We build machines to order, one customer at a time. Demining contractors want a tracked flail machine without a cab, driven by radio, to break or set off anti-personnel mines in farmland before searchers go in.

1. Volume: 4 machines a year.
2. Works cost: at most €260,000 each, with no tooling that four machines a year can't repay.
3. Clear a lane at least 1.8 m wide, and no narrower than the tracks, to a depth of 200 mm.
4. The flail shaft turns at 600 rpm and gives 2,100 N·m continuously and 2,340 N·m at peak.
5. Level the beaten soil behind the flail. Driving into a stump with the full push of the tracks must break nothing.
6. On its trailer, with the flail carried clear of the ground: at most 2.55 m wide (road limit), 7.5 m long and 2.5 m high. Mass ready to work: at most 16 t.
7. Travel at 4 km/h or more, and climb 25 degrees.
8. Two towing points at the rear, 60 kN each.
9. Radio control from 800 m. Loss of the radio link, or a stop button on the machine, must stop flail, tracks and engine.
10. 24 V electrics, so that contractors can use their truck spares.
11. Fragments from the flail must not reach engine, tanks or controls. It works in dust, chaff and dry stubble.
12. A crew changes beaters in the field with hand tools. The engine must come out by crane without cutting.
13. Our shop welds, machines, assembles and paints. Within a day's drive we have foundries, forges, plate and tube cutters, press brakes, gear cutters, heat treaters, grinders, rubber and plastics moulders, electronics assemblers, and dealers in hydraulics and earthmoving parts.

---

**What the numbers ask for**

- Rotor power is 2,100 N·m × 62.8 rad/s = 132 kW. With losses of about a fifth in the hydraulics, the engine must give some 165 kW for the flail alone. I take a 194 kW diesel.
- On 25 degrees, a filled machine of about 14.4 t needs 60 kN for the slope and about 13 kN for rolling.
- The tracks' peak push sets the load on the levelling blade: 2 × 18 kN·m / 0.2965 m = 121 kN.
- For blast on the shield I allow 60 kN. This is an assumption, to be tested.

**Choices that set the layout**

| Question | Taken | Rejected, and why |
|---|---|---|
| Where do the flail motors go? | At the rear of the head, driving toothed belts in side housings | On the rotor's ends: two motors of 350 mm leave 1,850 mm of the 2.55 m. Two walls and bearing housings bring the lane under 1.8 m |
| How is the boom lifted? | One 100 mm cylinder between two arms | Two of 71 mm have the same area, but double the pins and load-holding valves |
| What holds the head against the blade's push? | Solid stops | A cylinder: about 100 kN·m on a 0.16 m arm is 625 kN, a 163 mm bore at 300 bar |
| How thick are the upper hull's sides, roof and rear? | 10 mm wear steel | 20 mm throughout: some 14 m² would gain 1.1 t, most of the reserve to 16 t |
| Where does the undercarriage come from? | Excavator rollers, idlers, chains and final drives on our own beams | Our own running gear: patterns and tooling for four a year |

The rotor stands 3.34 m ahead of the hull's front wall. That uses the permitted length as distance from the blast.

**A head that fits 2.55 m**

Thirty-six flails stand 56 mm apart. The hammers are 63 mm across, so neighbouring paths overlap by 7 mm. The lane is 2 × (980 + 31.5) = 2,023 mm, for tracks of 2,000.

Hammer tips run at 448 mm radius, or 28 m/s. The 36 pairs of lugs lie on two helices that balance each other.

Each motor has 180 cm³. At 310 bar it gives 888 N·m. Two of them through 56:45 give 2,210 N·m, or about 2,100 after losses. At 345 bar it is about 2,340. Each belt runs at 7.8 m/s and carries 66 kW, a pull of 8.4 kN.

The rotor is one welded piece, so it drops into the side cheeks through open slots, which fillers then close. The right bearing locates it. The left one floats 5 mm each way.

**Lifting and pitching**

At 200 bar the lift cylinder pushes 157 kN. Its arm is shortest, 0.67 m, with the boom fully up: 105 kN·m. Head, soil and boom need at most about 72 kN·m, even with the whole head (1.9 t, an estimate) placed at the rotor.

The price of a single cylinder is that it pushes 350 mm inboard of each arm. Doublers, gussets and a 168 mm cross tube take that moment.

Head pitch comes from a short cylinder, a rock shaft and two tie rods: 25 kN·m. That holds 2 t with its mass centre up to 1.27 m ahead of the pins. The rotor itself is only 1.46 m ahead, and motors, spine and blade lie well behind it.

The pitch valve relieves at 40 kN·m at most. Each 30 mm tie rod is then pulled with about 66 kN, or 93 MPa. Pushed the other way it carries about 42 kN, against a buckling load of 122 kN.

**Driving into a stump**

The blade's tip is 0.735 m below the head's pins: 121 kN × 0.735 m = 89 kN·m, and about 100 with the head's weight. The pitch valve yields, and the head folds until blocks between its lugs land on toes that extend the boom's arms, unless its nose meets the ground first. Each block takes up to 100 kN·m / 2 / 0.22 m, or about 230 kN.

With the blade at ground level and the boom 9° down, the lift valve yields too. It holds 236 kN × 0.80 m = 189 kN·m. Less some 50 kN·m of dead weight, over 1.53 m, that is a push of about 90 kN.

**Tracks**

A 63 cm³ motor through 50:1 gives 13 kN·m rated, or 88 kN for both tracks. At 44 rpm the sprocket moves 1.84 m of chain a turn: 4.9 km/h. Spring-applied brakes hold when oil pressure is lost.

**Materials and processes at four a year**

Laser-cut plate needs no patterns, so the structure is plate and tube. Castings lose on tooling.

| Pieces | Material | Process |
|---|---|---|
| Hull sides, roof, hatches, shield | Wear steel 450 HB, 10 mm | Laser; welded with preheat |
| Tub, decks, glacis, front wall | S355, 20 mm | Laser, tapped where gear bolts on |
| Boom arms | S355, 12 mm | Laser; flanges bent; pivots bored in line after welding |
| Cross tubes, trusses | S355 tube | Sawn, mitred |
| Pivot pins, tie pins | 42CrMo4 | Turned, induction-hardened, ground |
| Pivot bushes | Phosphor bronze | Turned |
| Hammers | 42CrMo4 | Turned from bar, heads hardened |
| Blade | Wear steel 450 HB, 15 mm | Laser |
| Rotor tube and stubs | S355 | Sawn, turned, welded, then ground |
| Curtains | Rubber belting | Laser |

Welding pulls forks out of size. I make those for the 60 mm pins 9 mm wider than the eyes, and shim them.

Bought: engine, pumps, motors, cylinders, valves, cooler, running gear, bearings, belts, radio and safety relay.

**Hoses, cables and the stop**

Every line to the tracks, boom and head leaves the hull through a union or socket in the plate. Most hoses arch over the boom's root and pass lined eyes on the arms; the lift cylinder's two hang below it. A steel pipe joins the load-holding valve to the lift cylinder's cap end, so no hose carries the boom. Steel pipes also serve the travel motors under the floor.

The stop button and the receiver's stop relays act on a two-channel safety relay. It feeds all coils and the engine's run input, so one opening centres the pumps, applies the brakes and cuts the fuel.

**Building and servicing it**

1. Weld the hull and beams, bore the pivots, paint.
2. Fit drives, rollers, idlers and tracks.
3. Lower tanks, cooler and power pack through the 2,420 × 1,200 mm roof opening.
4. Pin on the boom, then the head, brought in from below so that its stops pass the toes.
5. Fit tie rods, hoses and lids.

Three hatches a side open onto filters, batteries and valves. Each flail hangs on one M16 bolt that comes out with the rotor in place. Sliding a motor 24 mm forward frees its belt.

Oil alone must not hold the raised head over a crew that changes beaters. A steel prop over the lift cylinder's rod, between its eye and the barrel, holds the boom. It takes 72 kN·m / 0.67 m = 107 kN of weight and the 126 kN with which the cylinder pulls at 250 bar if driven down onto it, 233 kN in all. Its two legs, 20 × 56 mm at their ends, bear that with 104 MPa there, and with about 140 MPa where the back plate sets the load off centre. The cylinder is ordered with a head whose face bears 240 kN.

The prop weighs 18 kg and is stowed on the hull's rear by two M10 bolts, which also close it round the rod. The crew raises the boom fully, pitches the head down onto its stops, stops the engine and puts the prop on from the front. Then they stand clear, restart the engine, lower the boom onto it by radio, and stop the engine again before anyone goes to the beaters. It stays at 16°, with the rotor's axis about 1.3 m up. While the prop is being put on, only the load-holding valve holds the boom, with people beside it. I don't accept that: the prop must be hung so that it drops over the rod without anyone reaching under the boom.

**Check against the brief**

| Target | Verdict |
|---|---|
| 1. Four a year | Met: no piece that we have made needs a mould or die of its own |
| 2. €260,000 | Not costed; plate construction, bought running gear and one lift cylinder serve it. Dealers' prices and shop hours must be added up before release |
| 3. Lane and depth | Lane met: 2,023 mm. Depth missed on uneven ground; met on level ground: 223 mm deep with boom 9° and head 2° down, where the blade's edge is at ground level. That is with new hammers at full stretch; each further degree of head pitch makes up 24 mm of wear or soil drag |
| 4. Rotor | Continuous: met by calculation, with 165 of 194 kW and 283 of the pump's 319 l/min. Peak: torque met at 345 bar, but 600 rpm not shown with it: 147 kW takes some 184 from the engine, which leaves 10 for fan, charge pump and tracks. That power budget must be worked out, and the tracks slowed or a stronger engine taken if it falls short |
| 5. Levelling, stump | To be tested; from a push of about 40 kN the head folds and its nose comes down on the ground, and at about 90 kN the boom yields |
| 6. Transport | Met: 2.50 m wide over bolt heads, 6.75 m long, 2.21 m high over the exhaust; about 14.4 t filled, an estimate to be weighed |
| 7. Travel | Met for speed and pull (73 of 88 kN); grip and stability on 25° to be tested |
| 8. Towing | Met at the eyes: 60 kN / 1,375 mm² = 44 MPa; webs lead it into the tail plate |
| 9. Radio and stop | Receiver rated 800 m; by the circuit, a lost link stops flail, tracks and engine as the button does; to be tested |
| 10. 24 V | Met: two 12 V batteries in series; starter, alternator, coils and radio are all for 24 V |
| 11. Fragments, chaff, fire | To be tested; armour, screened and baffled roof slots, spark arrester, extinguisher |
| 12. Service | Met for hand tools (one M16 bolt a flail) and crane (a power pack of 2,080 × 1,092 mm through the roof opening); a prop holds the raised boom, but a safe way to fit it is open |

Weak spots, of which I accept only the second:

- Nothing but the operator holds the depth: there is no depth roller, and the boom doesn't float. Half a degree of boom moves the rotor 26 mm, more than the 23 mm in hand, so the lift valve must follow the ground by a sensor at the rotor, tried on uneven ground before release. Still to be worked out are a sensor that survives beside the flail, and how fast the valve must answer. Letting the boom float won't do: the blade's push would drive the head into the soil.
- The lane exceeds the tracks by only 12 mm a side, so lanes must overlap.
- The seams at the boom's cross tube (about 260 MPa at their notches) and the toes (about 300 MPa) are estimates, to be tested with strain gauges. Before that, the seams' fatigue life and the toes' strength must be worked out, and doublers or arm plates thickened where they fall short.

Open points, not yet settled in the model that follows; they hold up its release:

- Depth guidance over uneven ground
- A prop that goes on without reaching under the boom
- Fatigue of the cross tube's seams, and strength of the toes
- Engine power at the rotor's peak
- Works cost, still to be added up

design.py (build123d, millimetres) builds the pieces and their assembly, and ends with product, the parts list, where each made piece names the folder of its shop programs. Its other words: bodies: what moves as one, the first standing still; joins: how the copies of a body hold; joints: a tree, each at 0 in the pose drawn; stops: copies that meet at the end of a range; loops: pins that close a linkage; couples: gears, screws, belts and cables; cables: drawn only; order: each copy with the way it comes from, and how far; show: about six seconds of the product at work; digs: goes into the ground; yearly: how many are made in a year; spec: the ratings, loads, sizes and flows of such a product; drives: what moves each axis; tools: tool points with their payload; unit: two parts of one bought reducer or screw. Part 1 of 6:

FILE: design.py
"""A remote-controlled tracked demining flail. X points forward from the sprocket axis, Y left, Z up."""

import functools
from math import acos, asin, atan2, cos, degrees, dist, pi, radians, sin, sqrt, tan

from build123d import *


# ---------------------------------------------------------------- plane geometry
def polar(p, length, angle):
    return p[0] + length * cos(radians(angle)), p[1] + length * sin(radians(angle))


def heading(p, q):
    return degrees(atan2(q[1] - p[1], q[0] - p[0]))


def circle_of(count, d, start=0):
    return [polar((0, 0), d / 2, start + 360 * k / count) for k in range(count)]


def grid(xs, ys):
    return [(x, y) for x in xs for y in ys]


def both(value):
    return -value, value


def crossing(p, angle, q, other):
    """Where the line through p at angle meets the line through q at the other angle."""
    return polar(p, dist(p, q) * sin(radians(other - heading(p, q))) / sin(radians(other - angle)), angle)


def tangent(a, b):
    """The straight from corner a to corner b. A corner is (x, y), or (x, y, r) for an arc about that centre; r < 0 turns right."""
    ra, rb = (*a, 0)[2], (*b, 0)[2]
    side = heading(a, b) - degrees(asin((rb - ra) / dist(a[:2], b[:2]))) - 90
    return polar(a, ra, side), polar(b, rb, side)


def arc_in(before, corner, after, r):
    """The arc of radius r that rounds a corner, as (x, y, r)."""
    way = heading(before, corner)
    turn = (heading(corner, after) - way + 180) % 360 - 180
    r = r if turn > 0 else -r
    return *polar(polar(corner, -r * tan(radians(turn / 2)), way), r, way + 90), r


# ---------------------------------------------------------------- hull
SIDES = (-1, 1)  # right, left
ARMOUR, CHASSIS, LUG = 10, 20, 25  # plate thicknesses
EDGE_BREAK, HAND_ROOM = 0.4, 100  # cut edges that a hand meets are dressed so far with a grinder before painting, also in openings of this length
CLEARANCE = {4: 4.5, 8: 9, 10: 11, 12: 13.5, 16: 17.5, 20: 22}  # holes for bolts
DRILL_POINT = tan(radians(31)) / 2  # its length, in diameters
REAR, ROOF_FRONT, FRONT = -930, 1730, 2110
FLOOR, NOSE_Z, TAIL_Z, SILL, CHIN, BROW, ROOF = 480, 660, 730, 910, 1320, 1770, 2100
HULL_HALF, TUB_HALF, FLOOR_REAR, GLACIS = 1000, 480, -210, 46.5
HULL_IN, TUB_IN, DECK, CEILING = HULL_HALF - ARMOUR, TUB_HALF - CHASSIS, SILL + CHASSIS, ROOF - ARMOUR
SKIRT_X, SKIRT_Z = -535, (920, 890)  # the step in the side's lower edge: its height behind the step, and ahead of it


def on_glacis(z, depth=0):
    return FRONT + (CHIN - z) / tan(radians(GLACIS)) - depth / sin(radians(GLACIS)), z


NOSE = on_glacis(NOSE_Z)
FLOOR_FRONT = NOSE[0] - (NOSE_Z - FLOOR) * tan(radians(GLACIS))
BROW_WAY, TAIL_WAY = heading((FRONT, BROW), (ROOF_FRONT, ROOF)), heading((REAR, TAIL_Z), (FLOOR_REAR, FLOOR))
GLACIS_LENGTH = dist(NOSE, (FRONT, CHIN))
BULKHEAD_X, RIB_X, RIB_DEPTH = 1600, (175, 905), 120
STRINGER, STRINGER_Y, SHELF_Z = 60, 720, 1690
ROOF_OPENING, LID_LAP = (-860, 1560, 600), 50  # from x, to x, half width
LID_LENGTH = (ROOF_OPENING[1] - ROOF_OPENING[0]) / 2 + LID_LAP
LID_X = (ROOF_OPENING[0] - LID_LAP + LID_LENGTH / 2, ROOF_OPENING[1] + LID_LAP - LID_LENGTH / 2)
LID_BOLTS = grid((-540, -180, 180, 540), both(ROOF_OPENING[2] + LID_LAP / 2))
LID_EYES, VENT, VENT_PITCH, VENT_COUNT, VENT_ROWS = [(x, 0) for x in both(540)], (400, 20), 50, 16, 500  # tapped for eye bolts; the air slots
SCREEN, SCREEN_BOLTS, BAFFLE, BAFFLE_T = (900, 1000, 3), grid(both(432), both(482)), (860, 1000), 6
SCREEN_HOLE = 12  # ISO 273 coarse for M10: the bought frame's holes lie 1.3 m apart
NOSE_LID, NOSE_LID_AT, NOSE_LID_BOLTS = (300, 660), 590, grid(both(125), both(305))  # along the glacis from the nose
UNION_BODY, UNION_END, UNIONS = 45, 17, {"Large": (50, 42, 30), "Medium": (38, 30, 16), "Small": (28, 22, 10)}  # DIN 2353: body, thread, bore
UNION_NUT, UNION_THREAD = (50, 29, 14), (UNIONS["Large"][1], 2)  # on a large union: across flats, length, thread engaged
SOCKET_THREAD, BELLY_HOLE, BELLY_BOLTS = (16, 1.5), (380, 0), grid(both(90), both(90))
HOSE_WAYS = {"rotor": (38, (-305, -240)), "leak": (32, (-185,)), "lift": (20, both(40)), "pitch": (16, (215, 265)), "sensors": (5, (-148, 0, 175))}  # diameter, and y at the glacis
GLACIS_WAYS = {y: ((800, 860)[k % 2], d) for k, (y, d) in enumerate(sorted((y, d) for d, ys in HOSE_WAYS.values() for y in ys))}  # in two rows up the glacis, for a spanner's room
GRILLE_HALF, SLAT_Z, SLAT_PITCH, SLAT_WIDTH, SLAT_COUNT = 540, 1040, 80, 100, 11
GRILLE_Z = (SLAT_Z - SLAT_PITCH / 2, SLAT_Z + SLAT_PITCH * (SLAT_COUNT - 0.5))
SHROUD_X, SHROUD_Z = REAR + ARMOUR / 2 + SLAT_PITCH / 2, (960, GRILLE_Z[1] + ARMOUR)  # the frame that shuts the way round the cooler
SHROUD_WAY, FOAM = (504, 988, 1862), (25, 15)  # its opening: half width, from z, to z; the cooler squeezes the foam to 10
EYE, ROOF_LUG, TOW_EYE, TOW_EYE_Y = (2180, 1370), (85, ROOF + 30), (REAR - 60, 830), 200
HATCH_LAP, HATCH_CORNER, HINGE_GAP, LATCH_EDGE = 15, 45, 10, 45
# corners, height of the hinge line, hinges' x, latch's x; the left side repeats them
HATCHES = {
    "Engine hatch": ([(-480, 1020), (150, 1020), (150, 1630), (-480, 1630)], 1640, (-370, 40), -165),
    "Battery hatch": ([(935, 1020), (1570, 1020), (1570, 1325), (935, 1325)], 1335, (1045, 1460), 1250),
    "Valve hatch": ([(1635, 1020), (2360, 1020), (2080, 1315), (2080, 1630), (1635, 1630)], 1010, (1740, 2100), 1850),
}
HATCH_OPEN, STAY_LUG, STAY_LUG_T, STAY_SET = 105, 25, 12, 45  # set: from a hatch's rear edge
STAYS = {  # gas springs: rod, tube, tube's length, eye to shoulder, length extended, stroke; and from the hinge to the hatch's lug
    "Engine hatch": (10, 22, 353, 24, 704, 300, 150),  # a pull of 17 N opens it, and the spring holds it up
    "Battery hatch": (8, 18, 192, 20, 385, 150, 100),  # a pull of 3 N opens it, and the spring holds it up
    "Valve hatch": (10, 28, 353, 24, 704, 300, 150),  # hinged below: unlatched it stays shut, and open it stays down, each by 18 N
}
STAY_FEET = {"Engine hatch": (85, 0), "Battery hatch": (85, 0), "Valve hatch": (190, 60)}  # the hull's eye: inward from the wall, and below its foot
EXTINGUISHER, EXTINGUISHER_Z, EXTINGUISHER_D, RING_Z = (-1035, -905), 1020, 160, 1315
EXHAUST, EXHAUST_D, EXHAUST_BOLTS = (-560, -830), 90, [(0, y) for y in both(70)]
AERIAL, AERIAL_STUD, STOP_BUTTON, STOP_SCREWS, STOP_WALL = (1660, 300), 32, (780, 1400), [(20, 27), (-20, -27)], 2.5

# ---------------------------------------------------------------- undercarriage; w is measured outward from a track's middle
TRACK_Y, TRACK_PITCH, TRACK_LINKS, SPROCKET_TEETH = 800, 160, 46, 23
SHOE_WIDTH, SHOE_PLATE, GROUSER, SHOE_SEAT, RAIL = 400, 10, 20, 40, 45  # seat and rail: from the pin line
RAIL_IN, RAIL_OUT, TRACK_BUSH = 36, 72, 46
SHOE_BOLT, SHOE_BOLTS, SHOE_GRIP = 14, grid(both(27.5), both((RAIL_IN + RAIL_OUT) / 2)), 18
PITCH_R = TRACK_PITCH / 2 / sin(2 * pi / SPROCKET_TEETH)  # the bushes take every second gap
PIN_Z = GROUSER + SHOE_PLATE + SHOE_SEAT
AXLE_Z = PIN_Z + PITCH_R
IDLER_R = sqrt(PITCH_R ** 2 - (TRACK_PITCH / 2) ** 2) - RAIL
SPROCKET_T, SPROCKET_TIP, TOOTH_FLANK = 40, 616, 34
DRUM_D, DRIVE_PILOT, DRIVE_FLANGE, DRIVE_BOLTS = 300, 290, 400, circle_of(16, 350, 11.25)
MOTOR_SEAT, MOTOR_BOLTS, DRIVE_RATIO = -190, [(x, 0) for x in both(105)], 50
BEAM_X, BEAM_Z, BEAM_HALF, BEAM_T = (255, 2940), (240, 480), 150, 16
BAR_W, BEAM_IN, BEAM_FLOOR, BEAM_CEILING = (90, BEAM_HALF), BEAM_HALF - BEAM_T, BEAM_Z[0] + CHASSIS, BEAM_Z[1] - BEAM_T
LEDGE, LEDGE_X, GUARD_TOP = 16, (280, BEAM_X[1]), BEAM_FLOOR - 5
ROLLER_D, ROLLER_X, ROLLER_BOLTS = 150, [370 + 290 * k for k in range(8)], grid(both(50), both(118))
ROLLER_Z = PIN_Z + RAIL + ROLLER_D / 2
CARRIER_D, CARRIER_X, CARRIER_Z, CARRIER_FOOT, CARRIER_BOLTS = 140, (895, 1865), 585, 24, [(x, -115) for x in both(55)]
GUARD_X, GUARD_LENGTH, GUARD_Z, GUARD_T, FRONT_GUARD = (945, 1865), 320, 60, 12, (2550, 2930)
WEB_X, YOKE_BACK, TENSIONER_BOLTS = (500, 1090, 1680), 330, [(w, 0) for w in both(70)]
CROSS_X, CROSS_BOX = (660, 1450, 2240), 200
DRIVE_PLATE_R, DRIVE_RIB, DRIVE_RIB_SET = 215, (510, 120), 52  # set: from the middle of the cross member
HAND_HOLE_X, HAND_HOLE_BOLTS = 2280, [(x, 0) for x in both(85)]
GUARD_BOLTS, SLIDE_PLAY = grid(both(180), both(400)), (2, 3)  # the idler's blocks in the welded beam: a side, and above
PORT_X, PORT_DROP, PORT_FACE, PIPE_Y, SMALL_PORT_DROP = 45, 10, -415, 255, 58  # a travel motor's ports: beside and below its axis, and its end face in w
PIPE, PIPE_BEND, PIPE_ENTRY, PIPE_SOCKET = (30, 5), 60, 13.5, 15  # tube to EN 10305-4, and how far it enters union and flange
SAE_1, SAE_1_BOLTS, PORT_THREAD = (81, 70, 25), grid(both(28.6), both(13.9)), 24  # SAE J518 flange, 1 inch, 6000 psi
FLOOR_WAYS = {"ahead": (32, PORT_X, PIPE_Y), "astern": (32, -PORT_X, PIPE_Y), "leak": (16, 0, 170), "brake": (12, -65, 195), "pickup": (5, 65, 195)}  # diameter, x, y


def track_pins(idler_x):
    """Pin centres, link by link from the back of the sprocket, once round and a little further."""
    top = CARRIER_Z + CARRIER_D / 2 + RAIL
    sprocket, idler = (0, AXLE_Z, PITCH_R), (idler_x, AXLE_Z, PITCH_R)
    crests = [(CARRIER_X[1] + TRACK_PITCH, top), (CARRIER_X[0] - TRACK_PITCH, top)]
    leave, meet = heading(idler, tangent(idler, crests[0])[0]), heading(sprocket, tangent(crests[1], sprocket)[1])
    arcs = [[polar(c, PITCH_R, a + (b - a) * k / 500) for k in range(501)] for c, a, b in ((sprocket, 180, 270), (idler, -90, leave), (sprocket, meet, 270))]
    path = arcs[0] + arcs[1] + crests + arcs[2]
    pins = path[:1]
    for p, q in zip(path, path[1:]):
        while dist(pins[-1], q) >= TRACK_PITCH:
            off, skew = dist(p, pins[-1]), radians(heading(p, pins[-1]) - heading(p, q))
            p = polar(p, off * cos(skew) + sqrt(TRACK_PITCH ** 2 - (off * sin(skew)) ** 2), heading(p, q))
            pins.append(p)
    return pins[:TRACK_LINKS + 1]


def idler_place(x=2760):
    """The tensioner pushes the idler out until the chain closes."""
    for _ in range(8):
        x += (AXLE_Z - track_pins(x)[-1][1]) / 2
    return x


IDLER_X = idler_place()
TRACK_PINS = track_pins(IDLER_X)
LINKS = [(polar(p, TRACK_PITCH / 2, heading(p, q)), heading(p, q)) for p, q in zip(TRACK_PINS, TRACK_PINS[1:])]
SHOE_HOLES = [[(*polar(polar(p, x, way), depth, way - 90), w) for depth in (SHOE_SEAT, SHOE_SEAT - SHOE_GRIP)] for p, way in LINKS for x, w in SHOE_BOLTS]
TENSIONER_LENGTH = IDLER_X - YOKE_BACK - WEB_X[2] - CHASSIS

# ---------------------------------------------------------------- boom
ROOT, TRUNNION, ROCKER, TIP, NOSE_PIN = (2310, 1535), (3285, 1705), (3460, 1620), (3990, 990), (2795, 830)
ARM_Y, ARM_WIDTH, ARM_T, ROOT_R, TIP_R = 450, 100, 12, 90, 82
PEAK, KNUCKLE, THROAT, THROAT_R, FLANGE_INSET = (3275, 1890), (3590, 1775), (3310, 1520), 150, 8
TOE_LENGTH, TOE_WAY, TOE_R, TOE_BLEND = 250, -72, 30, 800  # each arm runs on past the head's pin as a toe, between the head's lugs
PITCH_RANGE, STOP_BAR = 15, 50  # at each end of its pitch the head lands on the toes, which take the blade's push off the tie rods and levers
ARM_OUT, BOSS_LENGTH, BOSS_D, BUSH_D, BUSH_COLLAR, FORK = ARM_Y + ARM_WIDTH / 2, 114, 110, 70, 2.5, 128
EYE_WIDTH, SHIM, SHIM_PLAY = BOSS_LENGTH + 2 * BUSH_COLLAR, 4, 0.5  # the welded forks are wide, and are shimmed once the eye is in
LUG_OFF = (FORK + LUG) / 2  # from a fork's middle to a lug's middle
PIN_D, PIN_PLAY, PIN_FLAT, PIN_SLOT, KEEPER_T = 60, 0.08, 24, 8.3, 8
PRESS, CLOSE_IN = 0.09, 0.06  # a bush is so much larger than its seat, and its bore shrinks so much as it goes in
KEEPER_BOLTS = [(44.5, y) for y in both(40)]
LEVER, LEVER_WAY, CRANK, JOURNAL_D, ROCK_SEAT, ROCK_HOUSING = 320, 36, 170, 125, 140, 165
ROCKER_TUBE, HUB_D, HUB_LENGTH, LEVER_SEAT, LEVER_BEVEL, DRAW_ROD = (168, 16), 165, 130, 110, 15, 1150
SPLINE_D, SPLINE_TEETH, SPLINE_MODULE, SPLINE_ANGLE, SPLINE_SHIFT = 120, 22, 5, 20, 0.8  # NF E22-141 120 x 22 x 5, centred on its flanks
SPLINE_TIP, HUB_BORE, HUB_ROOT, SPLINE_LENGTH, SPLINE_PLAY = *[SPLINE_D + k * SPLINE_MODULE for k in (-0.2, -2, 0.3)], 96, 0.04
LEVER_END, TIE_LUG, CRANK_PIN = polar(ROCKER, LEVER, LEVER_WAY), polar(TIP, LEVER, LEVER_WAY), polar(ROCKER, CRANK, LEVER_WAY)
ANCHOR, ROOT_TUBE, TIP_TUBE, ROOT_TUBE_D, TIP_TUBE_D = (3830, 1300), (2750, 1610), (3880, 1135), 168, 139.7
SLEEVE_D, COLLAR_HALF, CAP_D, CAP_BOLTS = 130, 135, 220, circle_of(3, 170, 20)
SLEEVE_BEVEL, TRUNNION_BUSH, COLLAR_NIPPLES = 10, (65, 70), [(0, y) for y in both(100)]  # a groove weld, dressed flush under the cap
DOUBLER_X, DOUBLER_Y, DOUBLER_INSET, DOUBLER_RELIEF = (2620, 3440), ARM_OUT - ARM_WIDTH - LUG, 10, 200  # on the arm's inboard face
GUSSET_HEIGHTS, GUSSET_LENGTH, GUSSET_WAIST, GUSSET_R, GUSSET_TOE, SNIPE = (145, 195), 200, (95, 45), 120, 8, 10  # heights: from the trunnion's axis
WELD_ROOM = 10  # between a bolted piece and a welded one
TIE_D, TIE_PIN, TIE_SPIGOT, TIE_EYE, TIE_EYE_WIDTH, TIE_BUSH, WASHER_T = 30, 50, 36, 80, 40, 55, 8
TIE_Y, ROCKER_HALF, END_THREAD = ARM_Y + FORK / 2 - 0.5 - TIE_EYE_WIDTH / 2, ARM_Y + FORK / 2 + LUG, 28
HOSE_EYE, HOSE_EYE_WAY, HOSE_EYE_Y, HOSE_EYE_SLOT, LINER = (3120, 1610), -55, 240, (216, 76), 8
BORE, ROD_D, BARREL_D, LIFT_BARREL, PITCH_BARREL = 100, 60, 120, (-510, 445), (70, 345)
LIFT_VALVE, LIFT_PORT, LIFT_PIPE_X, LIFT_PIPE_D, ELBOW_SIZE = (-250, -130), LIFT_BARREL[1] - 20, 100, 16, 28
LIFT_STUD, LIFT_STUD_Z = (22, 1.5), (LIFT_VALVE[1], LIFT_VALVE[1] - 14)  # ISO 9974
# The prop holds the raised boom: it goes over the lift cylinder's rod, between eye and barrel. It is stowed on the hull's rear by the two bolts that close it round the rod.
PROP_LENGTH, PROP_SLOT, PROP_HALF, PROP_SADDLE = 700, 70, 28, 97  # length: from the middle of the rod's eye
PROP_BACK, PROP_BACK_WIDTH, PROP_EAR = (35, 120, 620), 90, (57, 180, 400)  # back and ear: from the rod's axis, and where along the prop
PROP_AT, PROP_BOLTS, PROP_EAR_HOLES = (-680, 1040), [(0, z) for z in (200, 540)], [(-42, z) for z in (210, 370)]
KEEPER_WAY = {"root": 187, "tip": 290, "nose": 225, "crank": LEVER_WAY + 180, "anchor": heading(ANCHOR, TIP_TUBE)}

# ---------------------------------------------------------------- flail head
ROTOR, NOSE_R, HEEL, HEEL_R, HEAD_CORNER, CREST = (5450, 755), 150, (4165, 650), 220, (3920, 890), (4500, 945)
CHEEK_Y, CASE_WIDTH, COVER_T, RIM = 1050, 152, 8, 10
CASE_Y = CHEEK_Y + CHASSIS
COVER_Y = CASE_Y + CASE_WIDTH
HEAD_HALF = COVER_Y + COVER_T
POSTS, POST_D = [(3995, 820), (4080, 520), (4700, 570), (4580, 790), (5285, 760)], 30
SOCKETS, HUB_PLATE, HUB_PLATE_D, DRAIN = (POSTS[0], POSTS[-1]), (5475, 750), 200, (HEEL[0], 452)
COUNTERSINK = 22.4  # ISO 10642 M10
SPINE, SPINE_D, SPINE_RIM, SPINE_NOTCH, HOLDER_RIBS = (4095, 585), 219, 135, 40, (-1010, -600, -200, 200, 600, 1010)
SHIELD_AT, SHIELD_WAY, SHIELD_U, RAIL_T, RAIL_DEPTH = (4535, 995), 40, (-45, 1250), 12, 80


def on_shield(u, v=0):
    """u runs up the shield's underside, v square to it toward the trusses."""
    return polar(polar(SHIELD_AT, u, SHIELD_WAY), v, SHIELD_WAY + 90)


SHIELD_CORNER = 5  # the corners are eased for the hand
SHIELD_HALF, APRON_TOP, APRON_FOOT, APRON_T = HEAD_HALF - RAIL_T, on_shield(SHIELD_U[0], ARMOUR), (4330, 500), 15
TRUSS, TRUSS_WALL, CHORD_V, TRUSS_PITCH, TRUSS_KNEE, TOP_CHORD_DIP = 40, 4, 295, 430, 910, 43
OUTER_POST_U, INNER_POST_U, INNER_START = [15 + TRUSS_PITCH * k for k in range(3)], [310 + TRUSS_PITCH * k for k in range(2)], -20
OUTER_TRUSS_Y, INNER_TRUSS_Y, TRUSS_CLEAR = SHIELD_HALF - TRUSS / 2, ARM_Y - LUG_OFF, CHORD_V - TRUSS / 2 - ARMOUR
BRACE_RUN, STRUT_RUN, BRACE_SET = 315, 225, 57.5  # along the shield; set: from a post's middle
CURTAIN_T, STRIP, STRIP_T, CURTAIN_U, CURTAIN_SEAM, CURTAIN_STOP = 8, 40, 5, (-10, 1215), 4980, (5425, 5450, 852, 905)
SIDE_BOLTS = [on_shield(45 + 146 * k, STRIP / 2) for k in range(8)]
BROW_X, FRONT_RAIL_Z, FRONT_CURTAIN_Z = on_shield(SHIELD_U[1])[0], (1730, 1810), (1380, 1785)
FRONT_BOLTS = [(290 * k, FRONT_CURTAIN_Z[1] - STRIP / 2) for k in range(-4, 5)]
BLADE_TIP, BLADE_HALF, BLADE_T, BLADE_DEPTH = (4025, 255), 1020, 15, 180
BLADE_WAY = heading(BLADE_TIP, SPINE) - degrees(asin(CHASSIS / 2 / dist(BLADE_TIP, SPINE)))  # the holder points at the spine's axis


def on_blade(u, v=0):
    """u runs up the blade's rear face from its tip, v square to it toward the rear."""
    return polar(polar(BLADE_TIP, u, BLADE_WAY), v, BLADE_WAY + 90)


HOLDER_U = (45, sqrt(dist(BLADE_TIP, SPINE) ** 2 - (CHASSIS / 2) ** 2) - SPINE_D / 2)
BACK_X, BACK_Z, BACK_BEND = SPINE[0] - SPINE_D / 2, (400, 480, 660), 30  # the knee of the plate behind the holder, the foot of the head's lugs, and the plate's top
BACK_PATH = [on_blade(HOLDER_U[0] + 10, CHASSIS), (BACK_X, BACK_Z[0]), (BACK_X, BACK_Z[2])]
BLADE_BOLTS = [(110, 260 * (k + 0.5)) for k in range(-4, 4)]
MANIFOLD, MANIFOLD_BOLTS = (4040, 830), [(x, 0) for x in both(45)]
ROTOR_TUBE, ROTOR_WALL, ROTOR_HALF, FLAIL_R, FLAIL_PITCH, FLAILS = 127, 16, 945, 125, 56, 36
# A stub's spigot centres it in the tube's bored end and backs a butt weld through the whole wall. The rotor is then stress-relieved and straightened,
#   its seats are ground between centres, and it is balanced to G16 by grinding the lugs' backs.
SPIGOT, SPIGOT_SEAT, WELD_BEVEL = (100, 50), 55, (12, 14)  # diameter and length; depth of its seat; the bevel's depth and width
LUG_GAP, FLAIL_LUG_T, FLAIL_BUSH, CHAIN_WIRE, CHAIN_WIDTHS, CHAIN_LINKS = 17, 10, 22, 13, (49, 44, 44, 44, 44), (78, 39, 39, 39, 39)
FLAIL_PLAY = 0.5  # of a bush in its fork, which is welded and stress-relieved on a spacer of the full gap, and masked from paint
HAMMER_D, HAMMER_LENGTH, HAMMER_SLOT, HAMMER_GAP, FLAIL_BOLT, FLAIL_BORE = 63, 95, 10, CHAIN_WIRE + 0.2, 16, 16.5
CHAIN_DROP = sum(CHAIN_LINKS) + 0.4 * (len(CHAIN_LINKS) - 1) - FLAIL_BUSH / 2 + CHAIN_WIRE
# y and angle of each pair of lugs: two helices that start at the middle, half a turn apart. Each skips a quarter turn at two rows, which balances the rotor's couple.
FLAIL_SKIPS = (7, 9)
FLAIL_ROWS = [(s * FLAIL_PITCH * (k + 0.5), (135 + 90 * (s + k + sum(k >= row for row in FLAIL_SKIPS))) % 360) for s in SIDES for k in range(FLAILS // 2)]
BEARING, BEARING_Y, SEAL, CARTRIDGE_D, CARTRIDGE_BOLTS = (80, 140, 40), 1040, (95, 120, 12), 170, circle_of(4, 210, 45)
BEARING_FLOAT, CAP_T, FLANGE_R, SPACER_D = 5, 5, 125, 96  # two rings fill this room at the right bearing, which locates the rotor; the left one floats in it
SEAL_RING, WRAP_DISC, WRAP_D, LABYRINTH = (85, 26), 10, 196, 1.5  # the seal's ring: bore and width; the guard's disc, its diameter, and its gap round the cartridge
PURGE_R, PURGE_DEPTH, PURGE_FEED, PURGE_NOTCH = 77.5, 43, 4, 22  # grease goes through filler and cartridge to the front of the seal, and pushes the grit out of the gap
ROTOR_SLOT, SLOT_WAY, FILLER_SCREWS = 90, 60, [(105, y) for y in both(22)]  # the rotor slides into the cheeks from above by a slot, which a filler then shuts
STUB_SEAT, STUB_END, ROTOR_KEY, MOTOR_KEY, KEY_Y = 70, 1170, (20, 12, 56, 7.5), (14, 9, 56, 5.5), 1139  # keys to DIN 6885: width, height, length, depth in the shaft
SAE_D, SAE_C, SAE_A = (152.4, grid(both(80.8), both(80.8))), (127, grid(both(57.25), both(57.25))), (82.55, [(x, 0) for x in both(53.2)])  # SAE J744 pads: pilot, bolts
# A carbon-cord toothed belt 14M x 90 a side carries 66 kW at 7.8 m/s; the manifold's relief valves limit its pull.
BELT_PITCH, BELT_LENGTH, BELT_WIDTH, BELT_BACK, PITCH_LINE, ROTOR_TEETH, MOTOR_TEETH = 14, 3136, 90, 4.2, 1.4, 56, 45
ROTOR_PULLEY_R, MOTOR_PULLEY_R = [teeth * BELT_PITCH / 2 / pi - PITCH_LINE for teeth in (ROTOR_TEETH, MOTOR_TEETH)]
BELT_RUN = (BELT_LENGTH - BELT_PITCH * (ROTOR_TEETH + MOTOR_TEETH) / 2) / 2
BELT_CENTRES = BELT_RUN - (ROTOR_PULLEY_R - MOTOR_PULLEY_R) ** 2 / 2 / BELT_RUN
MOTOR_RISE, MOTOR_SHAFT, MOTOR_FLANGE, MOTOR_FLANGE_T, MOTOR_PORTS, ELBOW_Z = 35, 50, 200, 25, -350, 135
ROTOR_MOTOR = (ROTOR[0] - sqrt(BELT_CENTRES ** 2 - MOTOR_RISE ** 2), ROTOR[1] + MOTOR_RISE)
HOSE_WINDOW = (ROTOR_MOTOR[0], ROTOR_MOTOR[1] + ELBOW_Z)
MOTOR_SLIDE, TENSION_SET, TENSION_Y, TENSION_SCREW = (-5, 24), 36, 14, 70  # take-up, and the slack that lets the belt off the plain pulley; its screw stands ahead of the motor
MOTOR_PILOT, ROTOR_MOTOR_BOLTS = SAE_D
PULLEY_Y, PULLEY_WIDTH, PULLEY_FLANGE, HUB_END = 1107, 100, (7, 3), 1171

# ---------------------------------------------------------------- power pack and controls
FLYWHEEL, MOUNT_HEIGHT, ENGINE_FEET = (640, 1000), 50, grid((-950, -65), both(520))
SAE3_PILOT, SAE3_BOLTS = 409.6, circle_of(12, 428.6, 15)  # SAE J617 housing no. 3
SPLITTER_LENGTH, ROTOR_PAD, TRAVEL_PADS, ROTOR_PUMP_LENGTH, GEAR_PUMP_LENGTH = 200, (0, 240), [(y, -90) for y in both(230)], 380, 230
COOLER_X, COOLER_BOLTS, FAN_Z = -780, grid(both(60), both(570)), 1420
TANK, TANK_AT, TANK_T, TANK_BEND, TANK_FEET, TANK_BOLTS = (680, 400, 960), (540, 780), 4, 10, (620, 830), [(x, 0) for x in both(370)]
TANK_Z, TANK_PORTS, PORT_HOLE = DECK + BEAM_T, [(150, 55), (-150, 250), (-150, 530)], 57  # outlet, and beyond the baffle return and leak: along the inner wall, and up it
TANK_BAFFLE, TANK_DRAIN, TANK_SENDER, TANK_BOSS, BOSS_THREAD = 700, (-55, 100), (80, 110), (50, 15), (22, 1.5)  # drain and sender: outward from the middle, and along
FILLER_AT, FILLER_HOLE, FILLER_BOLTS = (TANK_AT[0], 860), (320, 170), [(x, 0) for x in both(185)]  # the level sender comes out by the same hole in the roof
BATTERY, POST, BATTERY_AT, STRAP_T, STRAP_BOLTS = (175, 353, 190), (55, 145), (1250, -760), 6, both(228)  # EN 50342 size L5
PAD, PAD_X, STRAP_Z = 40, both(150), BATTERY[2] + CURTAIN_T - 1  # the strap squeezes each pad by 1
ISOLATOR_AT, ISOLATOR_BOLTS, ISOLATOR_TOP = (1550, -770), [(0, y) for y in both(105)], 80
EARTHS, EARTH_PALM, EARTH_LENGTH = [((1100, -510), 0), ((120, -510), 90)], 4.5, 55  # where batteries and engine are bonded to the deck, and the way each lug points
VALVE_AT, FILTER_AT, FOOT_BOLTS, SECTIONS = (1880, -740), (1880, 740), [(x, 0) for x in both(170)], both(35)
BRAKE_AT, BRAKE_BOLTS, BRAKE_TOP = (2130, 740), [(0, y) for y in both(55)], 80
CAN_X, CAN_Y, CAN_Z, CAN_BOLTS = -420, 830, 150, [(x, 0) for x in both(430)]
CLEANER_AT, CLEANER_BOLTS, CLEANER_STUBS, CLEANER_TOP = (-590, 740), [(x, 0) for x in both(285)], both(140), 330  # its lid faces forward, behind the left engine hatch
BOX, BOX_AT, BOX_WALL, BOX_MOUNT = (400, 300, 140), (1250, 760), 4, 30
BOX_FEET, BOX_SCREWS = grid(both(218), both(120)), grid(both(188), both(138))
BOARD, BOARD_AT, BOARD_HOLES, BOARD_Z = (200, 120, 1.6), (-60, 0), grid((-94, 0, 94), both(54)), 16
RECEIVER_AT, RECEIVER_SCREWS, GLANDS, GLAND_Z = (120, 0), [(0, y) for y in both(88)], [-150 + 35 * k for k in range(10)], 70
RELAY_AT, RELAY, RELAY_SCREWS = (-60, 105), (110, 45, 70), [(x, 0) for x in both(65)]
BOX_BOSSES = [(p[0] + x, p[1] + y) for p, screws in ((BOARD_AT, BOARD_HOLES), (RECEIVER_AT, RECEIVER_SCREWS), (RELAY_AT, RELAY_SCREWS)) for x, y in screws]
COILS = ["right ahead", "right astern", "left ahead", "left astern", "rotor forward", "rotor reverse", "lift up", "lift down", "pitch up", "pitch down", "brake release", "engine start"]
BOARD_PLUGS = {"supply": (-81, 52), "safety relay": (-54, 52), "radio": (-22, 52), "hull sensors": (29, 52), "boom sensors": (70, 52), "engine": (70, 14),
               **{coil: (x, -52) for coil, x in zip(COILS, sorted(s * (13 + 13.5 * k) for s in SIDES for k in range(6)))}}


def inset(path, by):
    """The points of an open path, moved to its left."""
    ways = [heading(p, q) for p, q in zip(path, path[1:])]
    moved = [polar(p, by, way + 90) for p, way in zip(path, ways)]
    return [moved[0], *(crossing(p, a, q, b) for p, a, q, b in zip(moved, ways, moved[1:], ways[1:])), polar(path[-1], by, ways[-1] + 90)]


TOE = (*polar(TIP, TOE_LENGTH, TOE_WAY), TOE_R)
TOE_FRONT, TOE_REAR = tangent(TOE, (*TIP, TIP_R)), tangent((*TIP, TIP_R), TOE)
ARM_BACK = [TOE_FRONT[0], crossing(TOE_FRONT[0], heading(*TOE_FRONT), KNUCKLE, heading(*tangent((*TIP, TIP_R), KNUCKLE))), KNUCKLE, PEAK, tangent(PEAK, (*ROOT, ROOT_R))[1]]
ARM_BELLY = [tangent((*ROOT, ROOT_R), THROAT)[0], THROAT, crossing(THROAT, heading(*tangent(THROAT, (*TIP, TIP_R))), TOE_REAR[1], heading(*TOE_REAR)), TOE_REAR[1]]
CASE_BACK, CASE_SOLE, CASE_ROOF = tangent(HEAD_CORNER, (*HEEL, HEEL_R)), tangent((*HEEL, HEEL_R), (*ROTOR, NOSE_R)), tangent((*ROTOR, NOSE_R), CREST)
BENT = {  # points of one face, thickness to its left, inner radius (or one for each bend), width
    "arm_back": (inset(ARM_BACK, FLANGE_INSET), ARM_T, 40, ARM_WIDTH - 2 * ARM_T),
    "arm_belly": (inset(ARM_BELLY, FLANGE_INSET), ARM_T, [r + FLANGE_INSET for r in (THROAT_R, TOE_BLEND)], ARM_WIDTH - 2 * ARM_T),
    "case_top": ([polar(CASE_ROOF[0], 1, heading(*CASE_ROOF)), CREST, HEAD_CORNER], RIM, 25, CASE_WIDTH),
    "case_skid": ([polar(HEAD_CORNER, RIM, heading(*CASE_BACK)), crossing(CASE_BACK[0], heading(*CASE_BACK), CASE_SOLE[0], heading(*CASE_SOLE)),
                   CASE_SOLE[1]], RIM, HEEL_R - RIM, CASE_WIDTH),
    "blade_back": (BACK_PATH, BLADE_T, BACK_BEND, 2 * BLADE_HALF),
    "motor_guard": ([(205, FLOOR), (135, FLOOR), (135, 260), (-135, 260), (-135, FLOOR), (-205, FLOOR)], 6, 14, 1000),
    "tank_shell": ([(-TANK[1] / 2, TANK[2]), (-TANK[1] / 2, 0), (TANK[1] / 2 - TANK_T, 0)], TANK_T, TANK_BEND, TANK[0] - 2 * TANK_T),
    "tank_top": ([(TANK[1] / 2, 0), (TANK[1] / 2, TANK[2]), (TANK_T - TANK[1] / 2, TANK[2])], TANK_T, TANK_BEND, TANK[0] - 2 * TANK_T),
    "battery_strap": ([(-250, 0), (-195, 0), (-195, STRAP_Z), (195, STRAP_Z), (195, 0), (250, 0)], STRAP_T, 10, PAD),
}


# ---------------------------------------------------------------- sketch and feature helpers
def outline(*corners):
    """A face within straights and tangent arcs, anticlockwise round the corners."""
    ahead = corners[1:] + corners[:1]
    runs = [tangent(a, b) for a, b in zip(corners, ahead)]
    with BuildSketch() as face:
        with BuildLine():
            for corner, (start, end), (onward, _) in zip(ahead, runs, runs[1:] + runs[:1]):
                Line(start, end)
                if len(corner) > 2:
                    TangentArc(end, onward, tangent=Vector(end) - Vector(start))
        make_face()
    return face.sketch


def rounded(points, r, less=0):
    """A polygon's corners as arcs of radius r; less shrinks it all round."""
    arcs = [arc_in(a, b, c, r) for a, b, c in zip(points[-1:] + points, points, points[1:] + points[:1])]
    return [(x, y, radius - less) for x, y, radius in arcs]


def bend_radii(points, radius):
    return radius if isinstance(radius, list) else [radius] * (len(points) - 2)


def bent_section(points, t, radii, _width):
    """The edge view of a bent plate."""
    arcs = [arc_in(a, b, c, r + t if arc_in(a, b, c, 1)[2] > 0 else r) for a, b, c, r in zip(points, points[1:], points[2:], bend_radii(points, radii))]
    far = inset(points, t)
    return outline(points[0], *arcs, points[-1], far[-1], *[(x, y, t - radius) for x, y, radius in arcs[::-1]], far[0])


def panel(x0, x1, y0, y1, r=0):
    points = [(x0, y0), (x1, y0), (x1, y1), (x0, y1)]
    return outline(*(rounded(points, r) if r else points))


def half_section(points):
    """(radius, z) points as a face to revolve about Z."""
    with BuildSketch(Plane.XZ) as face:
        Polygon(*points, align=None)
    return face.sketch


def ring(d, bore, z0, z1, edge=1):
    """Half section of a sleeve with chamfered mouths."""
    r, i = d / 2, bore / 2
    return [(i + edge, z0), (r - edge, z0), (r, z0 + edge), (r, z1 - edge), (r - edge, z1), (i + edge, z1), (i, z1 - edge), (i, z0 + edge)]


def mirrored(points):
    """A half section that is the same on both sides of z = 0."""
    return points + [(r, -z) for r, z in points[::-1]]


def holes(d, points):
    """Round holes in the sketch at hand."""
    with Locations(*points):
        Circle(d / 2, mode=Mode.SUBTRACT)


def about(p, angle, points):
    """A hole pattern, turned by angle and moved to p."""
    return [polar(polar(p, x, angle), y, angle + 90) for x, y in points]


def block(x0, x1, y0, y1, z0, z1, mode=Mode.ADD):
    with Locations(((x0 + x1) / 2, (y0 + y1) / 2, (z0 + z1) / 2)):
        Box(abs(x1 - x0), abs(y1 - y0), abs(z1 - z0), mode=mode)


def barrel(d, p, q, mode=Mode.ADD):
    add(Solid.make_cylinder(d / 2, dist(p, q), Plane(p, z_dir=Vector(q) - Vector(p))), mode=mode)


def drill(d, points, z0, z1):
    """Holes along Z in the part at hand."""
    with Locations(*[(x, y, (z0 + z1) / 2) for x, y in points]):
        Cylinder(d / 2, abs(z1 - z0), mode=Mode.SUBTRACT)


def break_edges(part, openings=True):
    """Chamfers the plate at hand on both faces, round its outline and its long openings."""
    faces = part.faces().filter_by(Axis.Z).sort_by(Axis.Z)
    wires = [w for face in (faces[0], faces[-1]) for w in (face.wires() if openings else [face.outer_wire()]) if max(w.bounding_box().size) > HAND_ROOM]
    chamfer([edge for w in wires for edge in w.edges()], EDGE_BREAK)


def blind(d, pitch, z, depth, way=-1):
    """Half section of a tapped hole in the end face at z: the thread, then the tap drill with its point."""
    core = (d - pitch) / 2
    return [(0, z), (d / 2, z), (d / 2, z + way * depth), (core, z + way * depth), (core, z + way * (depth + 3 * pitch)), (0, z + way * (depth + 3 * pitch + core * tan(radians(31))))]


def box_section(w, wall):
    with BuildSketch() as face:
        RectangleRounded(w, w, 2 * wall)
        RectangleRounded(w - 2 * wall, w - 2 * wall, wall, mode=Mode.SUBTRACT)
    return face.sketch


def tube_section(d, wall):
    with BuildSketch() as face:
        Circle(d / 2)
        Circle(d / 2 - wall, mode=Mode.SUBTRACT)
    return face.sketch


# ---------------------------------------------------------------- hull pieces
def latch_place(name):
    corners, hinge_z, _, x = HATCHES[name]
    low, high = min(z for _, z in corners), max(z for _, z in corners)
    return x, low + LATCH_EDGE if hinge_z > high else high - LATCH_EDGE


def hangs(name):
    """1 for a hatch that is hinged above, -1 for one that is hinged below."""
    return 1 if HATCHES[name][1] > latch_place(name)[1] else -1


def stay_ends(name):
    """The eyes of a shut hatch's gas spring, on the hatch and on the hull: outward from the hinge, and along the hatch."""
    *_, length, _, reach = STAYS[name]
    shut, inward = (-HINGE_GAP - STAY_LUG, reach), HINGE_GAP + ARMOUR + STAY_FEET[name][0]
    (u, v), = about((0, 0), -HATCH_OPEN, [shut])
    return shut, (-inward, v + sqrt(length ** 2 - (u + inward) ** 2))


def stay_lug(length, rise=0):
    with BuildPart() as part:
        with BuildSketch():
            add(outline((length, rise + 24), (0, 0, 12), (length, rise - 24)))
            holes(6, [(0, 0)])
        extrude(amount=STAY_LUG_T)
    return part.part


def make_stay_lug():
    return stay_lug(STAY_LUG)


def make_stay_foot():
    return stay_lug(*STAY_FEET["Engine hatch"])


def make_long_stay_foot():
    return stay_lug(*STAY_FEET["Valve hatch"])


def union_for(d):
    """The size of weld-in union that a hose of diameter d takes; a cable takes a socket."""
    return "Large" if d > 30 else "Medium" if d > 16 else "Small" if d > 10 else None


def way_holes(ways):
    """Seats for the unions and sockets at (x, y, d), in the sketch at hand."""
    for x, y, d in ways:
        holes(UNIONS[union_for(d)][0] + 0.4 if union_for(d) else SOCKET_THREAD[0], [(x, y)])


def make_union(size):
    body, thread, bore = UNIONS[size]
    with BuildPart() as part:  # flush with the plate's outer face at z = 0; its threads are drawn plain
        revolve(half_section([(bore / 2, -UNION_BODY - UNION_END), (thread / 2, -UNION_BODY - UNION_END), (thread / 2, -UNION_BODY), (body / 2, -UNION_BODY), (body / 2, 0),
                              (thread / 2, 0), (thread / 2, UNION_END), (bore / 2, UNION_END)]), Axis.Z)
    return part.part


def make_cable_socket():
    with BuildPart() as part:
        add(hexagon(22, 5))
        barrel(SOCKET_THREAD[0], (0, 0, 0), (0, 0, -CHASSIS))
        barrel(12, (0, 0, UNION_END), (0, 0, -CHASSIS - UNION_END))
    return part.part


def make_hull_side():
    with BuildPart() as part:
        with BuildSketch():
            add(outline((REAR, SKIRT_Z[0]), (SKIRT_X, SKIRT_Z[0]), (SKIRT_X, SKIRT_Z[1]), on_glacis(SKIRT_Z[1]), (FRONT, CHIN), (FRONT, BROW), (ROOF_FRONT, ROOF), (REAR, ROOF)))
            for corners, *_ in HATCHES.values():
                add(outline(*rounded(corners, HATCH_CORNER, HATCH_LAP)), mode=Mode.SUBTRACT)
        extrude(amount=ARMOUR)
        break_edges(part)
    return part.part


def hatch(name):
    with BuildPart() as part:
        with BuildSketch():
            add(outline(*rounded(HATCHES[name][0], HATCH_CORNER)))
            holes(16, [latch_place(name)])
        extrude(amount=ARMOUR)
        break_edges(part)
    return part.part


def make_engine_hatch():
    return hatch("Engine hatch")


def make_battery_hatch():
    return hatch("Battery hatch")


def make_valve_hatch():
    return hatch("Valve hatch")


def make_tub_side():
    with BuildPart() as part:
        extrude(outline((FLOOR_REAR, FLOOR), (FLOOR_FRONT, FLOOR), NOSE, on_glacis(SILL), (REAR, SILL), (REAR, TAIL_Z)), CHASSIS)
        break_edges(part)
    return part.part


def make_tub_floor():
    with BuildPart() as part:
        with BuildSketch():
            add(panel(FLOOR_REAR, FLOOR_FRONT, -TUB_IN, TUB_IN))
            way_holes([(x, s * y, d) for s in SIDES for d, x, y in FLOOR_WAYS.values()])
            holes(150, [BELLY_HOLE])  # under the engine's sump
            holes(12, GUARD_BOLTS + about(BELLY_HOLE, 0, BELLY_BOLTS))
        extrude(amount=CHASSIS)
        break_edges(part)
    return part.part


def make_belly_cover():
    with BuildPart() as part:
        with BuildSketch():
            RectangleRounded(230, 230, 20)
            holes(CLEARANCE[12], BELLY_BOLTS)
        extrude(amount=CHASSIS)
    return part.part


def make_tail_plate():
    with BuildPart() as part:
        extrude(panel(0, dist((REAR, TAIL_Z), (FLOOR_REAR, FLOOR)) + CHASSIS * sin(radians(TAIL_WAY)), -TUB_IN, TUB_IN), CHASSIS)
        break_edges(part)
    return part.part


def make_chin_plate():
    with BuildPart() as part:
        extrude(panel(CHASSIS * cos(radians(GLACIS)), dist((FLOOR_FRONT, FLOOR), NOSE) - CHASSIS, -TUB_IN, TUB_IN), CHASSIS)
        break_edges(part)
    return part.part


def make_glacis():
    step = dist(NOSE, on_glacis(SILL)) + CHASSIS / tan(radians(GLACIS))
    with BuildPart() as part:
        with BuildSketch():
            add(panel(0, GLACIS_LENGTH, -TUB_IN, TUB_IN))
            add(panel(step, GLACIS_LENGTH, -HULL_IN, HULL_IN))
            with Locations((NOSE_LID_AT, 0)):
                RectangleRounded(NOSE_LID[0] - 2 * LID_LAP, NOSE_LID[1] - 2 * LID_LAP, 30, mode=Mode.SUBTRACT)
            way_holes([(run, y, d) for y, (run, d) in GLACIS_WAYS.items()])
            holes(10, about((NOSE_LID_AT, 0), 0, NOSE_LID_BOLTS))
        extrude(amount=CHASSIS)
        break_edges(part)
    return part.part


def make_nose_lid():
    with BuildPart() as part:
        with BuildSketch():
            RectangleRounded(*NOSE_LID, 20)
            holes(CLEARANCE[10], NOSE_LID_BOLTS)
        extrude(amount=ARMOUR)
        break_edges(part)
    return part.part


def make_front_wall():
    with BuildPart() as part:
        extrude(panel(0, BROW - CHIN + ARMOUR * cos(radians(BROW_WAY)), -HULL_IN, HULL_IN), CHASSIS)
        break_edges(part)
    return part.part


def make_brow_plate():
    with BuildPart() as part:
        extrude(panel(0, dist((FRONT, BROW), (ROOF_FRONT, ROOF)) - ARMOUR * sin(radians(BROW_WAY)), -HULL_IN, HULL_IN), ARMOUR)
        break_edges(part)
    return part.part


def make_roof():
    with BuildPart() as part:
        with BuildSketch():
            add(panel(REAR, ROOF_FRONT, -HULL_IN, HULL_IN))
            add(panel(*ROOF_OPENING[:2], *both(ROOF_OPENING[2]), 20), mode=Mode.SUBTRACT)
            holes(10, [p for x in LID_X for p in about((x, 0), 0, LID_BOLTS)] + about(EXHAUST, 0, EXHAUST_BOLTS))
            holes(EXHAUST_D + 6, [EXHAUST])
            holes(CLEARANCE[16], [AERIAL])
            for filler in grid(FILLER_AT[:1], both(FILLER_AT[1])):
                with Locations(filler):
                    SlotOverall(*FILLER_HOLE, mode=Mode.SUBTRACT)
                holes(10, about(filler, 0, FILLER_BOLTS))
        extrude(amount=ARMOUR)
        break_edges(part)
    return part.part


def make_filler_cover():
    with BuildPart() as part:
        with BuildSketch():
            RectangleRounded(420, 210, 40)
            holes(CLEARANCE[10], FILLER_BOLTS)
        extrude(amount=STRIP_T)
        break_edges(part)
    return part.part


def vents(count):
    """Two rows of air slots in the sketch at hand."""
    with GridLocations(VENT_PITCH, VENT_ROWS, count, 2):
        SlotOverall(*VENT, rotation=90, mode=Mode.SUBTRACT)


def make_roof_lid():
    with BuildPart() as part:
        with BuildSketch():
            RectangleRounded(LID_LENGTH - 2, 2 * (ROOF_OPENING[2] + LID_LAP), 20)
            holes(CLEARANCE[10], LID_BOLTS)
            holes(10, SCREEN_BOLTS)
            holes(12, LID_EYES)
            vents(VENT_COUNT)
        extrude(amount=ARMOUR)
        break_edges(part)
    return part.part


def make_lid_baffle():
    with BuildPart() as part:  # its bars lie under the lid's slots and stop what falls through them
        with BuildSketch():
            RectangleRounded(*BAFFLE, 10)
            vents(VENT_COUNT + 1)
        extrude(amount=BAFFLE_T)
    return part.part


def make_baffle_rail():
    with BuildPart() as part:
        extrude(panel(*both(BAFFLE[0] / 2 - 10), *both(CHASSIS / 2)), ARMOUR)
    return part.part


def make_lid_screen():
    with BuildPart() as part:  # it keeps chaff off the engine; the mesh in its frame is not drawn
        with BuildSketch():
            RectangleRounded(*SCREEN[:2], 10)
            with GridLocations(210, VENT_ROWS, 4, 2):
                Rectangle(200, VENT[0] + 10, mode=Mode.SUBTRACT)
            holes(SCREEN_HOLE, SCREEN_BOLTS)
        extrude(amount=SCREEN[2])
    return part.part


def make_rear_plate():
    with BuildPart() as part:  # drawn in y and z
        with BuildSketch():
            add(panel(-HULL_IN, HULL_IN, SILL, CEILING))
            add(panel(-TUB_IN, TUB_IN, TAIL_Z + CHASSIS * cos(radians(TAIL_WAY)), CEILING))
            add(panel(*both(GRILLE_HALF), *GRILLE_Z), mode=Mode.SUBTRACT)
            holes(14, [STOP_BUTTON])
            holes(CLEARANCE[4], about(STOP_BUTTON, 0, [(-y, z) for y, z in STOP_SCREWS]))
            holes(10, about(PROP_AT, 0, PROP_BOLTS))
        extrude(amount=ARMOUR)
        break_edges(part)
    return part.part


def make_louvre():
    with BuildPart() as part:
        extrude(panel(*both(SLAT_WIDTH / 2), *both(GRILLE_HALF - ARMOUR)), ARMOUR)
        break_edges(part)
    return part.part


def make_louvre_cheek():
    with BuildPart() as part:
        extrude(panel(*both(SLAT_PITCH / 2), *GRILLE_Z), ARMOUR)
        break_edges(part)
    return part.part


def make_shroud_sill():
    with BuildPart() as part:  # with the louvre's cheeks it ducts the cooler's air to the grille
        extrude(panel(REAR + ARMOUR, SHROUD_X, *both(GRILLE_HALF)), ARMOUR)
    return part.part


def make_shroud_frame():
    with BuildPart() as part:  # drawn in y and z
        with BuildSketch():
            add(panel(*both(GRILLE_HALF), *SHROUD_Z))
            add(panel(*both(SHROUD_WAY[0]), GRILLE_Z[0], SHROUD_WAY[2]), mode=Mode.SUBTRACT)
        extrude(amount=STRIP_T)
    return part.part

def make_shroud_seal():
    (half, low, high), (width, t) = SHROUD_WAY, FOAM
    with BuildPart() as part:  # drawn in y and z, before it is squeezed
        with BuildSketch():
            add(panel(*both(half + width), low - width, high + width))
            add(panel(*both(half), low, high), mode=Mode.SUBTRACT)
        extrude(amount=t)
    return part.part


DRAINS, SENDERS = [[(TANK_AT[0] + s * along, s * (TANK_AT[1] + out)) for s in SIDES] for out, along in (TANK_DRAIN, TANK_SENDER)]
DECK_HOLES = {  # tapped holes by size, and the ways to the tanks' drain plugs
    45: DRAINS,
    16: [(FLYWHEEL[0] + x, y) for x, y in ENGINE_FEET],
    12: about((COOLER_X, 0), 0, COOLER_BOLTS) + [p for s in SIDES for y in TANK_FEET for p in about((TANK_AT[0], s * y), 0, TANK_BOLTS)]
    + about(VALVE_AT, 0, FOOT_BOLTS) + about(FILTER_AT, 0, FOOT_BOLTS) + [(BATTERY_AT[0] + x, BATTERY_AT[1]) for x in STRAP_BOLTS] + [p for p, _ in EARTHS],
    10: about(CLEANER_AT, 0, CLEANER_BOLTS),
    8: about(BOX_AT, 0, BOX_FEET) + about(ISOLATOR_AT, 0, ISOLATOR_BOLTS) + about(BRAKE_AT, 0, BRAKE_BOLTS),
}


def deck(s):
    with BuildPart() as part:
        with BuildSketch():
            add(panel(REAR + ARMOUR, on_glacis(DECK, CHASSIS)[0], *sorted((s * TUB_IN, s * HULL_IN))))
            for d, points in DECK_HOLES.items():
                if here := [p for p in points if p[1] * s > 0]:
                    holes(d, here)
        extrude(amount=CHASSIS)
        break_edges(part)
    return part.part


def make_right_deck():
    return deck(-1)


def make_left_deck():
    return deck(1)


def make_bulkhead():
    with BuildPart() as part:  # drawn in y and z
        with BuildSketch():
            add(panel(-HULL_IN, HULL_IN, DECK, CEILING))
            add(panel(-400, 400, DECK - 100, 1600, 80), mode=Mode.SUBTRACT)
            with Locations(*[(y, 1330) for y in both(735)]):
                RectangleRounded(350, 640, 60, mode=Mode.SUBTRACT)
        extrude(amount=CHASSIS)
    return part.part


def make_nose_web():
    back = BULKHEAD_X + CHASSIS
    corner = crossing(on_glacis(DECK, CHASSIS), 180 - GLACIS, (FRONT - CHASSIS, 0), 90)
    with BuildPart() as part:  # takes the boom brackets' load into the chassis
        with BuildSketch():
            add(outline((back, DECK), on_glacis(DECK, CHASSIS), corner, (corner[0], 1740), (back, 1740)))
            add(panel(back + 80, corner[0] - 90, DECK + 80, 1500, 80), mode=Mode.SUBTRACT)
        extrude(amount=CHASSIS)
    return part.part


def make_side_rib():
    with BuildPart() as part:  # drawn inward from the side plate
        extrude(outline((0, DECK), (RIB_DEPTH, DECK), (RIB_DEPTH, CEILING - 300), (HULL_IN - STRINGER_Y - STRINGER / 2, CEILING - STRINGER),
                        (HULL_IN - STRINGER_Y - STRINGER / 2, CEILING), (0, CEILING)), ARMOUR)
    return part.part


def make_shelf():
    with BuildPart() as part:
        with BuildSketch():
            add(panel(REAR + ARMOUR, RIB_X[0] - ARMOUR / 2, *both(HULL_IN - CAN_Y)))
            holes(10, about((CAN_X, 0), 0, CAN_BOLTS))
        extrude(amount=ARMOUR)
    return part.part


SAWN = {  # section, size, wall, length
    "stringer": ("box", STRINGER, 5, BULKHEAD_X - REAR - ARMOUR),
    "cross_member": ("box", CROSS_BOX, 16, 2 * (TRACK_Y - BEAM_HALF)),
    "root_tube": ("tube", ROOT_TUBE_D, 12.5, 2 * DOUBLER_Y),
    "tip_tube": ("tube", TIP_TUBE_D, 20, 2 * ARM_Y - ARM_WIDTH),
    "rocker_shaft": ("tube", *ROCKER_TUBE, 2 * (ARM_Y - FORK / 2 - HUB_LENGTH)),
    "spine_tube": ("tube", SPINE_D, 16, 2 * CHEEK_Y),
    "cover_socket": ("tube", POST_D + 12, 5, 25),
    "rotor_tube": ("tube", ROTOR_TUBE, ROTOR_WALL, 2 * ROTOR_HALF),
    "truss_post": ("box", TRUSS, TRUSS_WALL, TRUSS_CLEAR),
}


def sawn(name):
    kind, size, wall, length = SAWN[name]
    with BuildPart() as part:
        extrude((box_section if kind == "box" else tube_section)(size, wall), length / 2, both=True)
    return part.part


def bent(name):
    with BuildPart() as part:
        extrude(bent_section(*BENT[name]), BENT[name][3] / 2, both=True)
    return part.part


def break_ends(part, name, root=False):
    """Chamfers the outline of the bent plate at hand. With root, its first edge is the root of a seam and stays square."""
    points, t = BENT[name][:2]
    corners = [path[k] for path in (points, inset(points, t)) for k in (0, -1)][root:]
    chamfer([e for e in part.edges().filter_by(Axis.Z) if min(dist(p, tuple(e.center())[:2]) for p in corners) < EDGE_BREAK]
            + [e for face in part.faces().filter_by(Axis.Z) for e in face.edges()], EDGE_BREAK)


def make_stringer():
    return sawn("stringer")
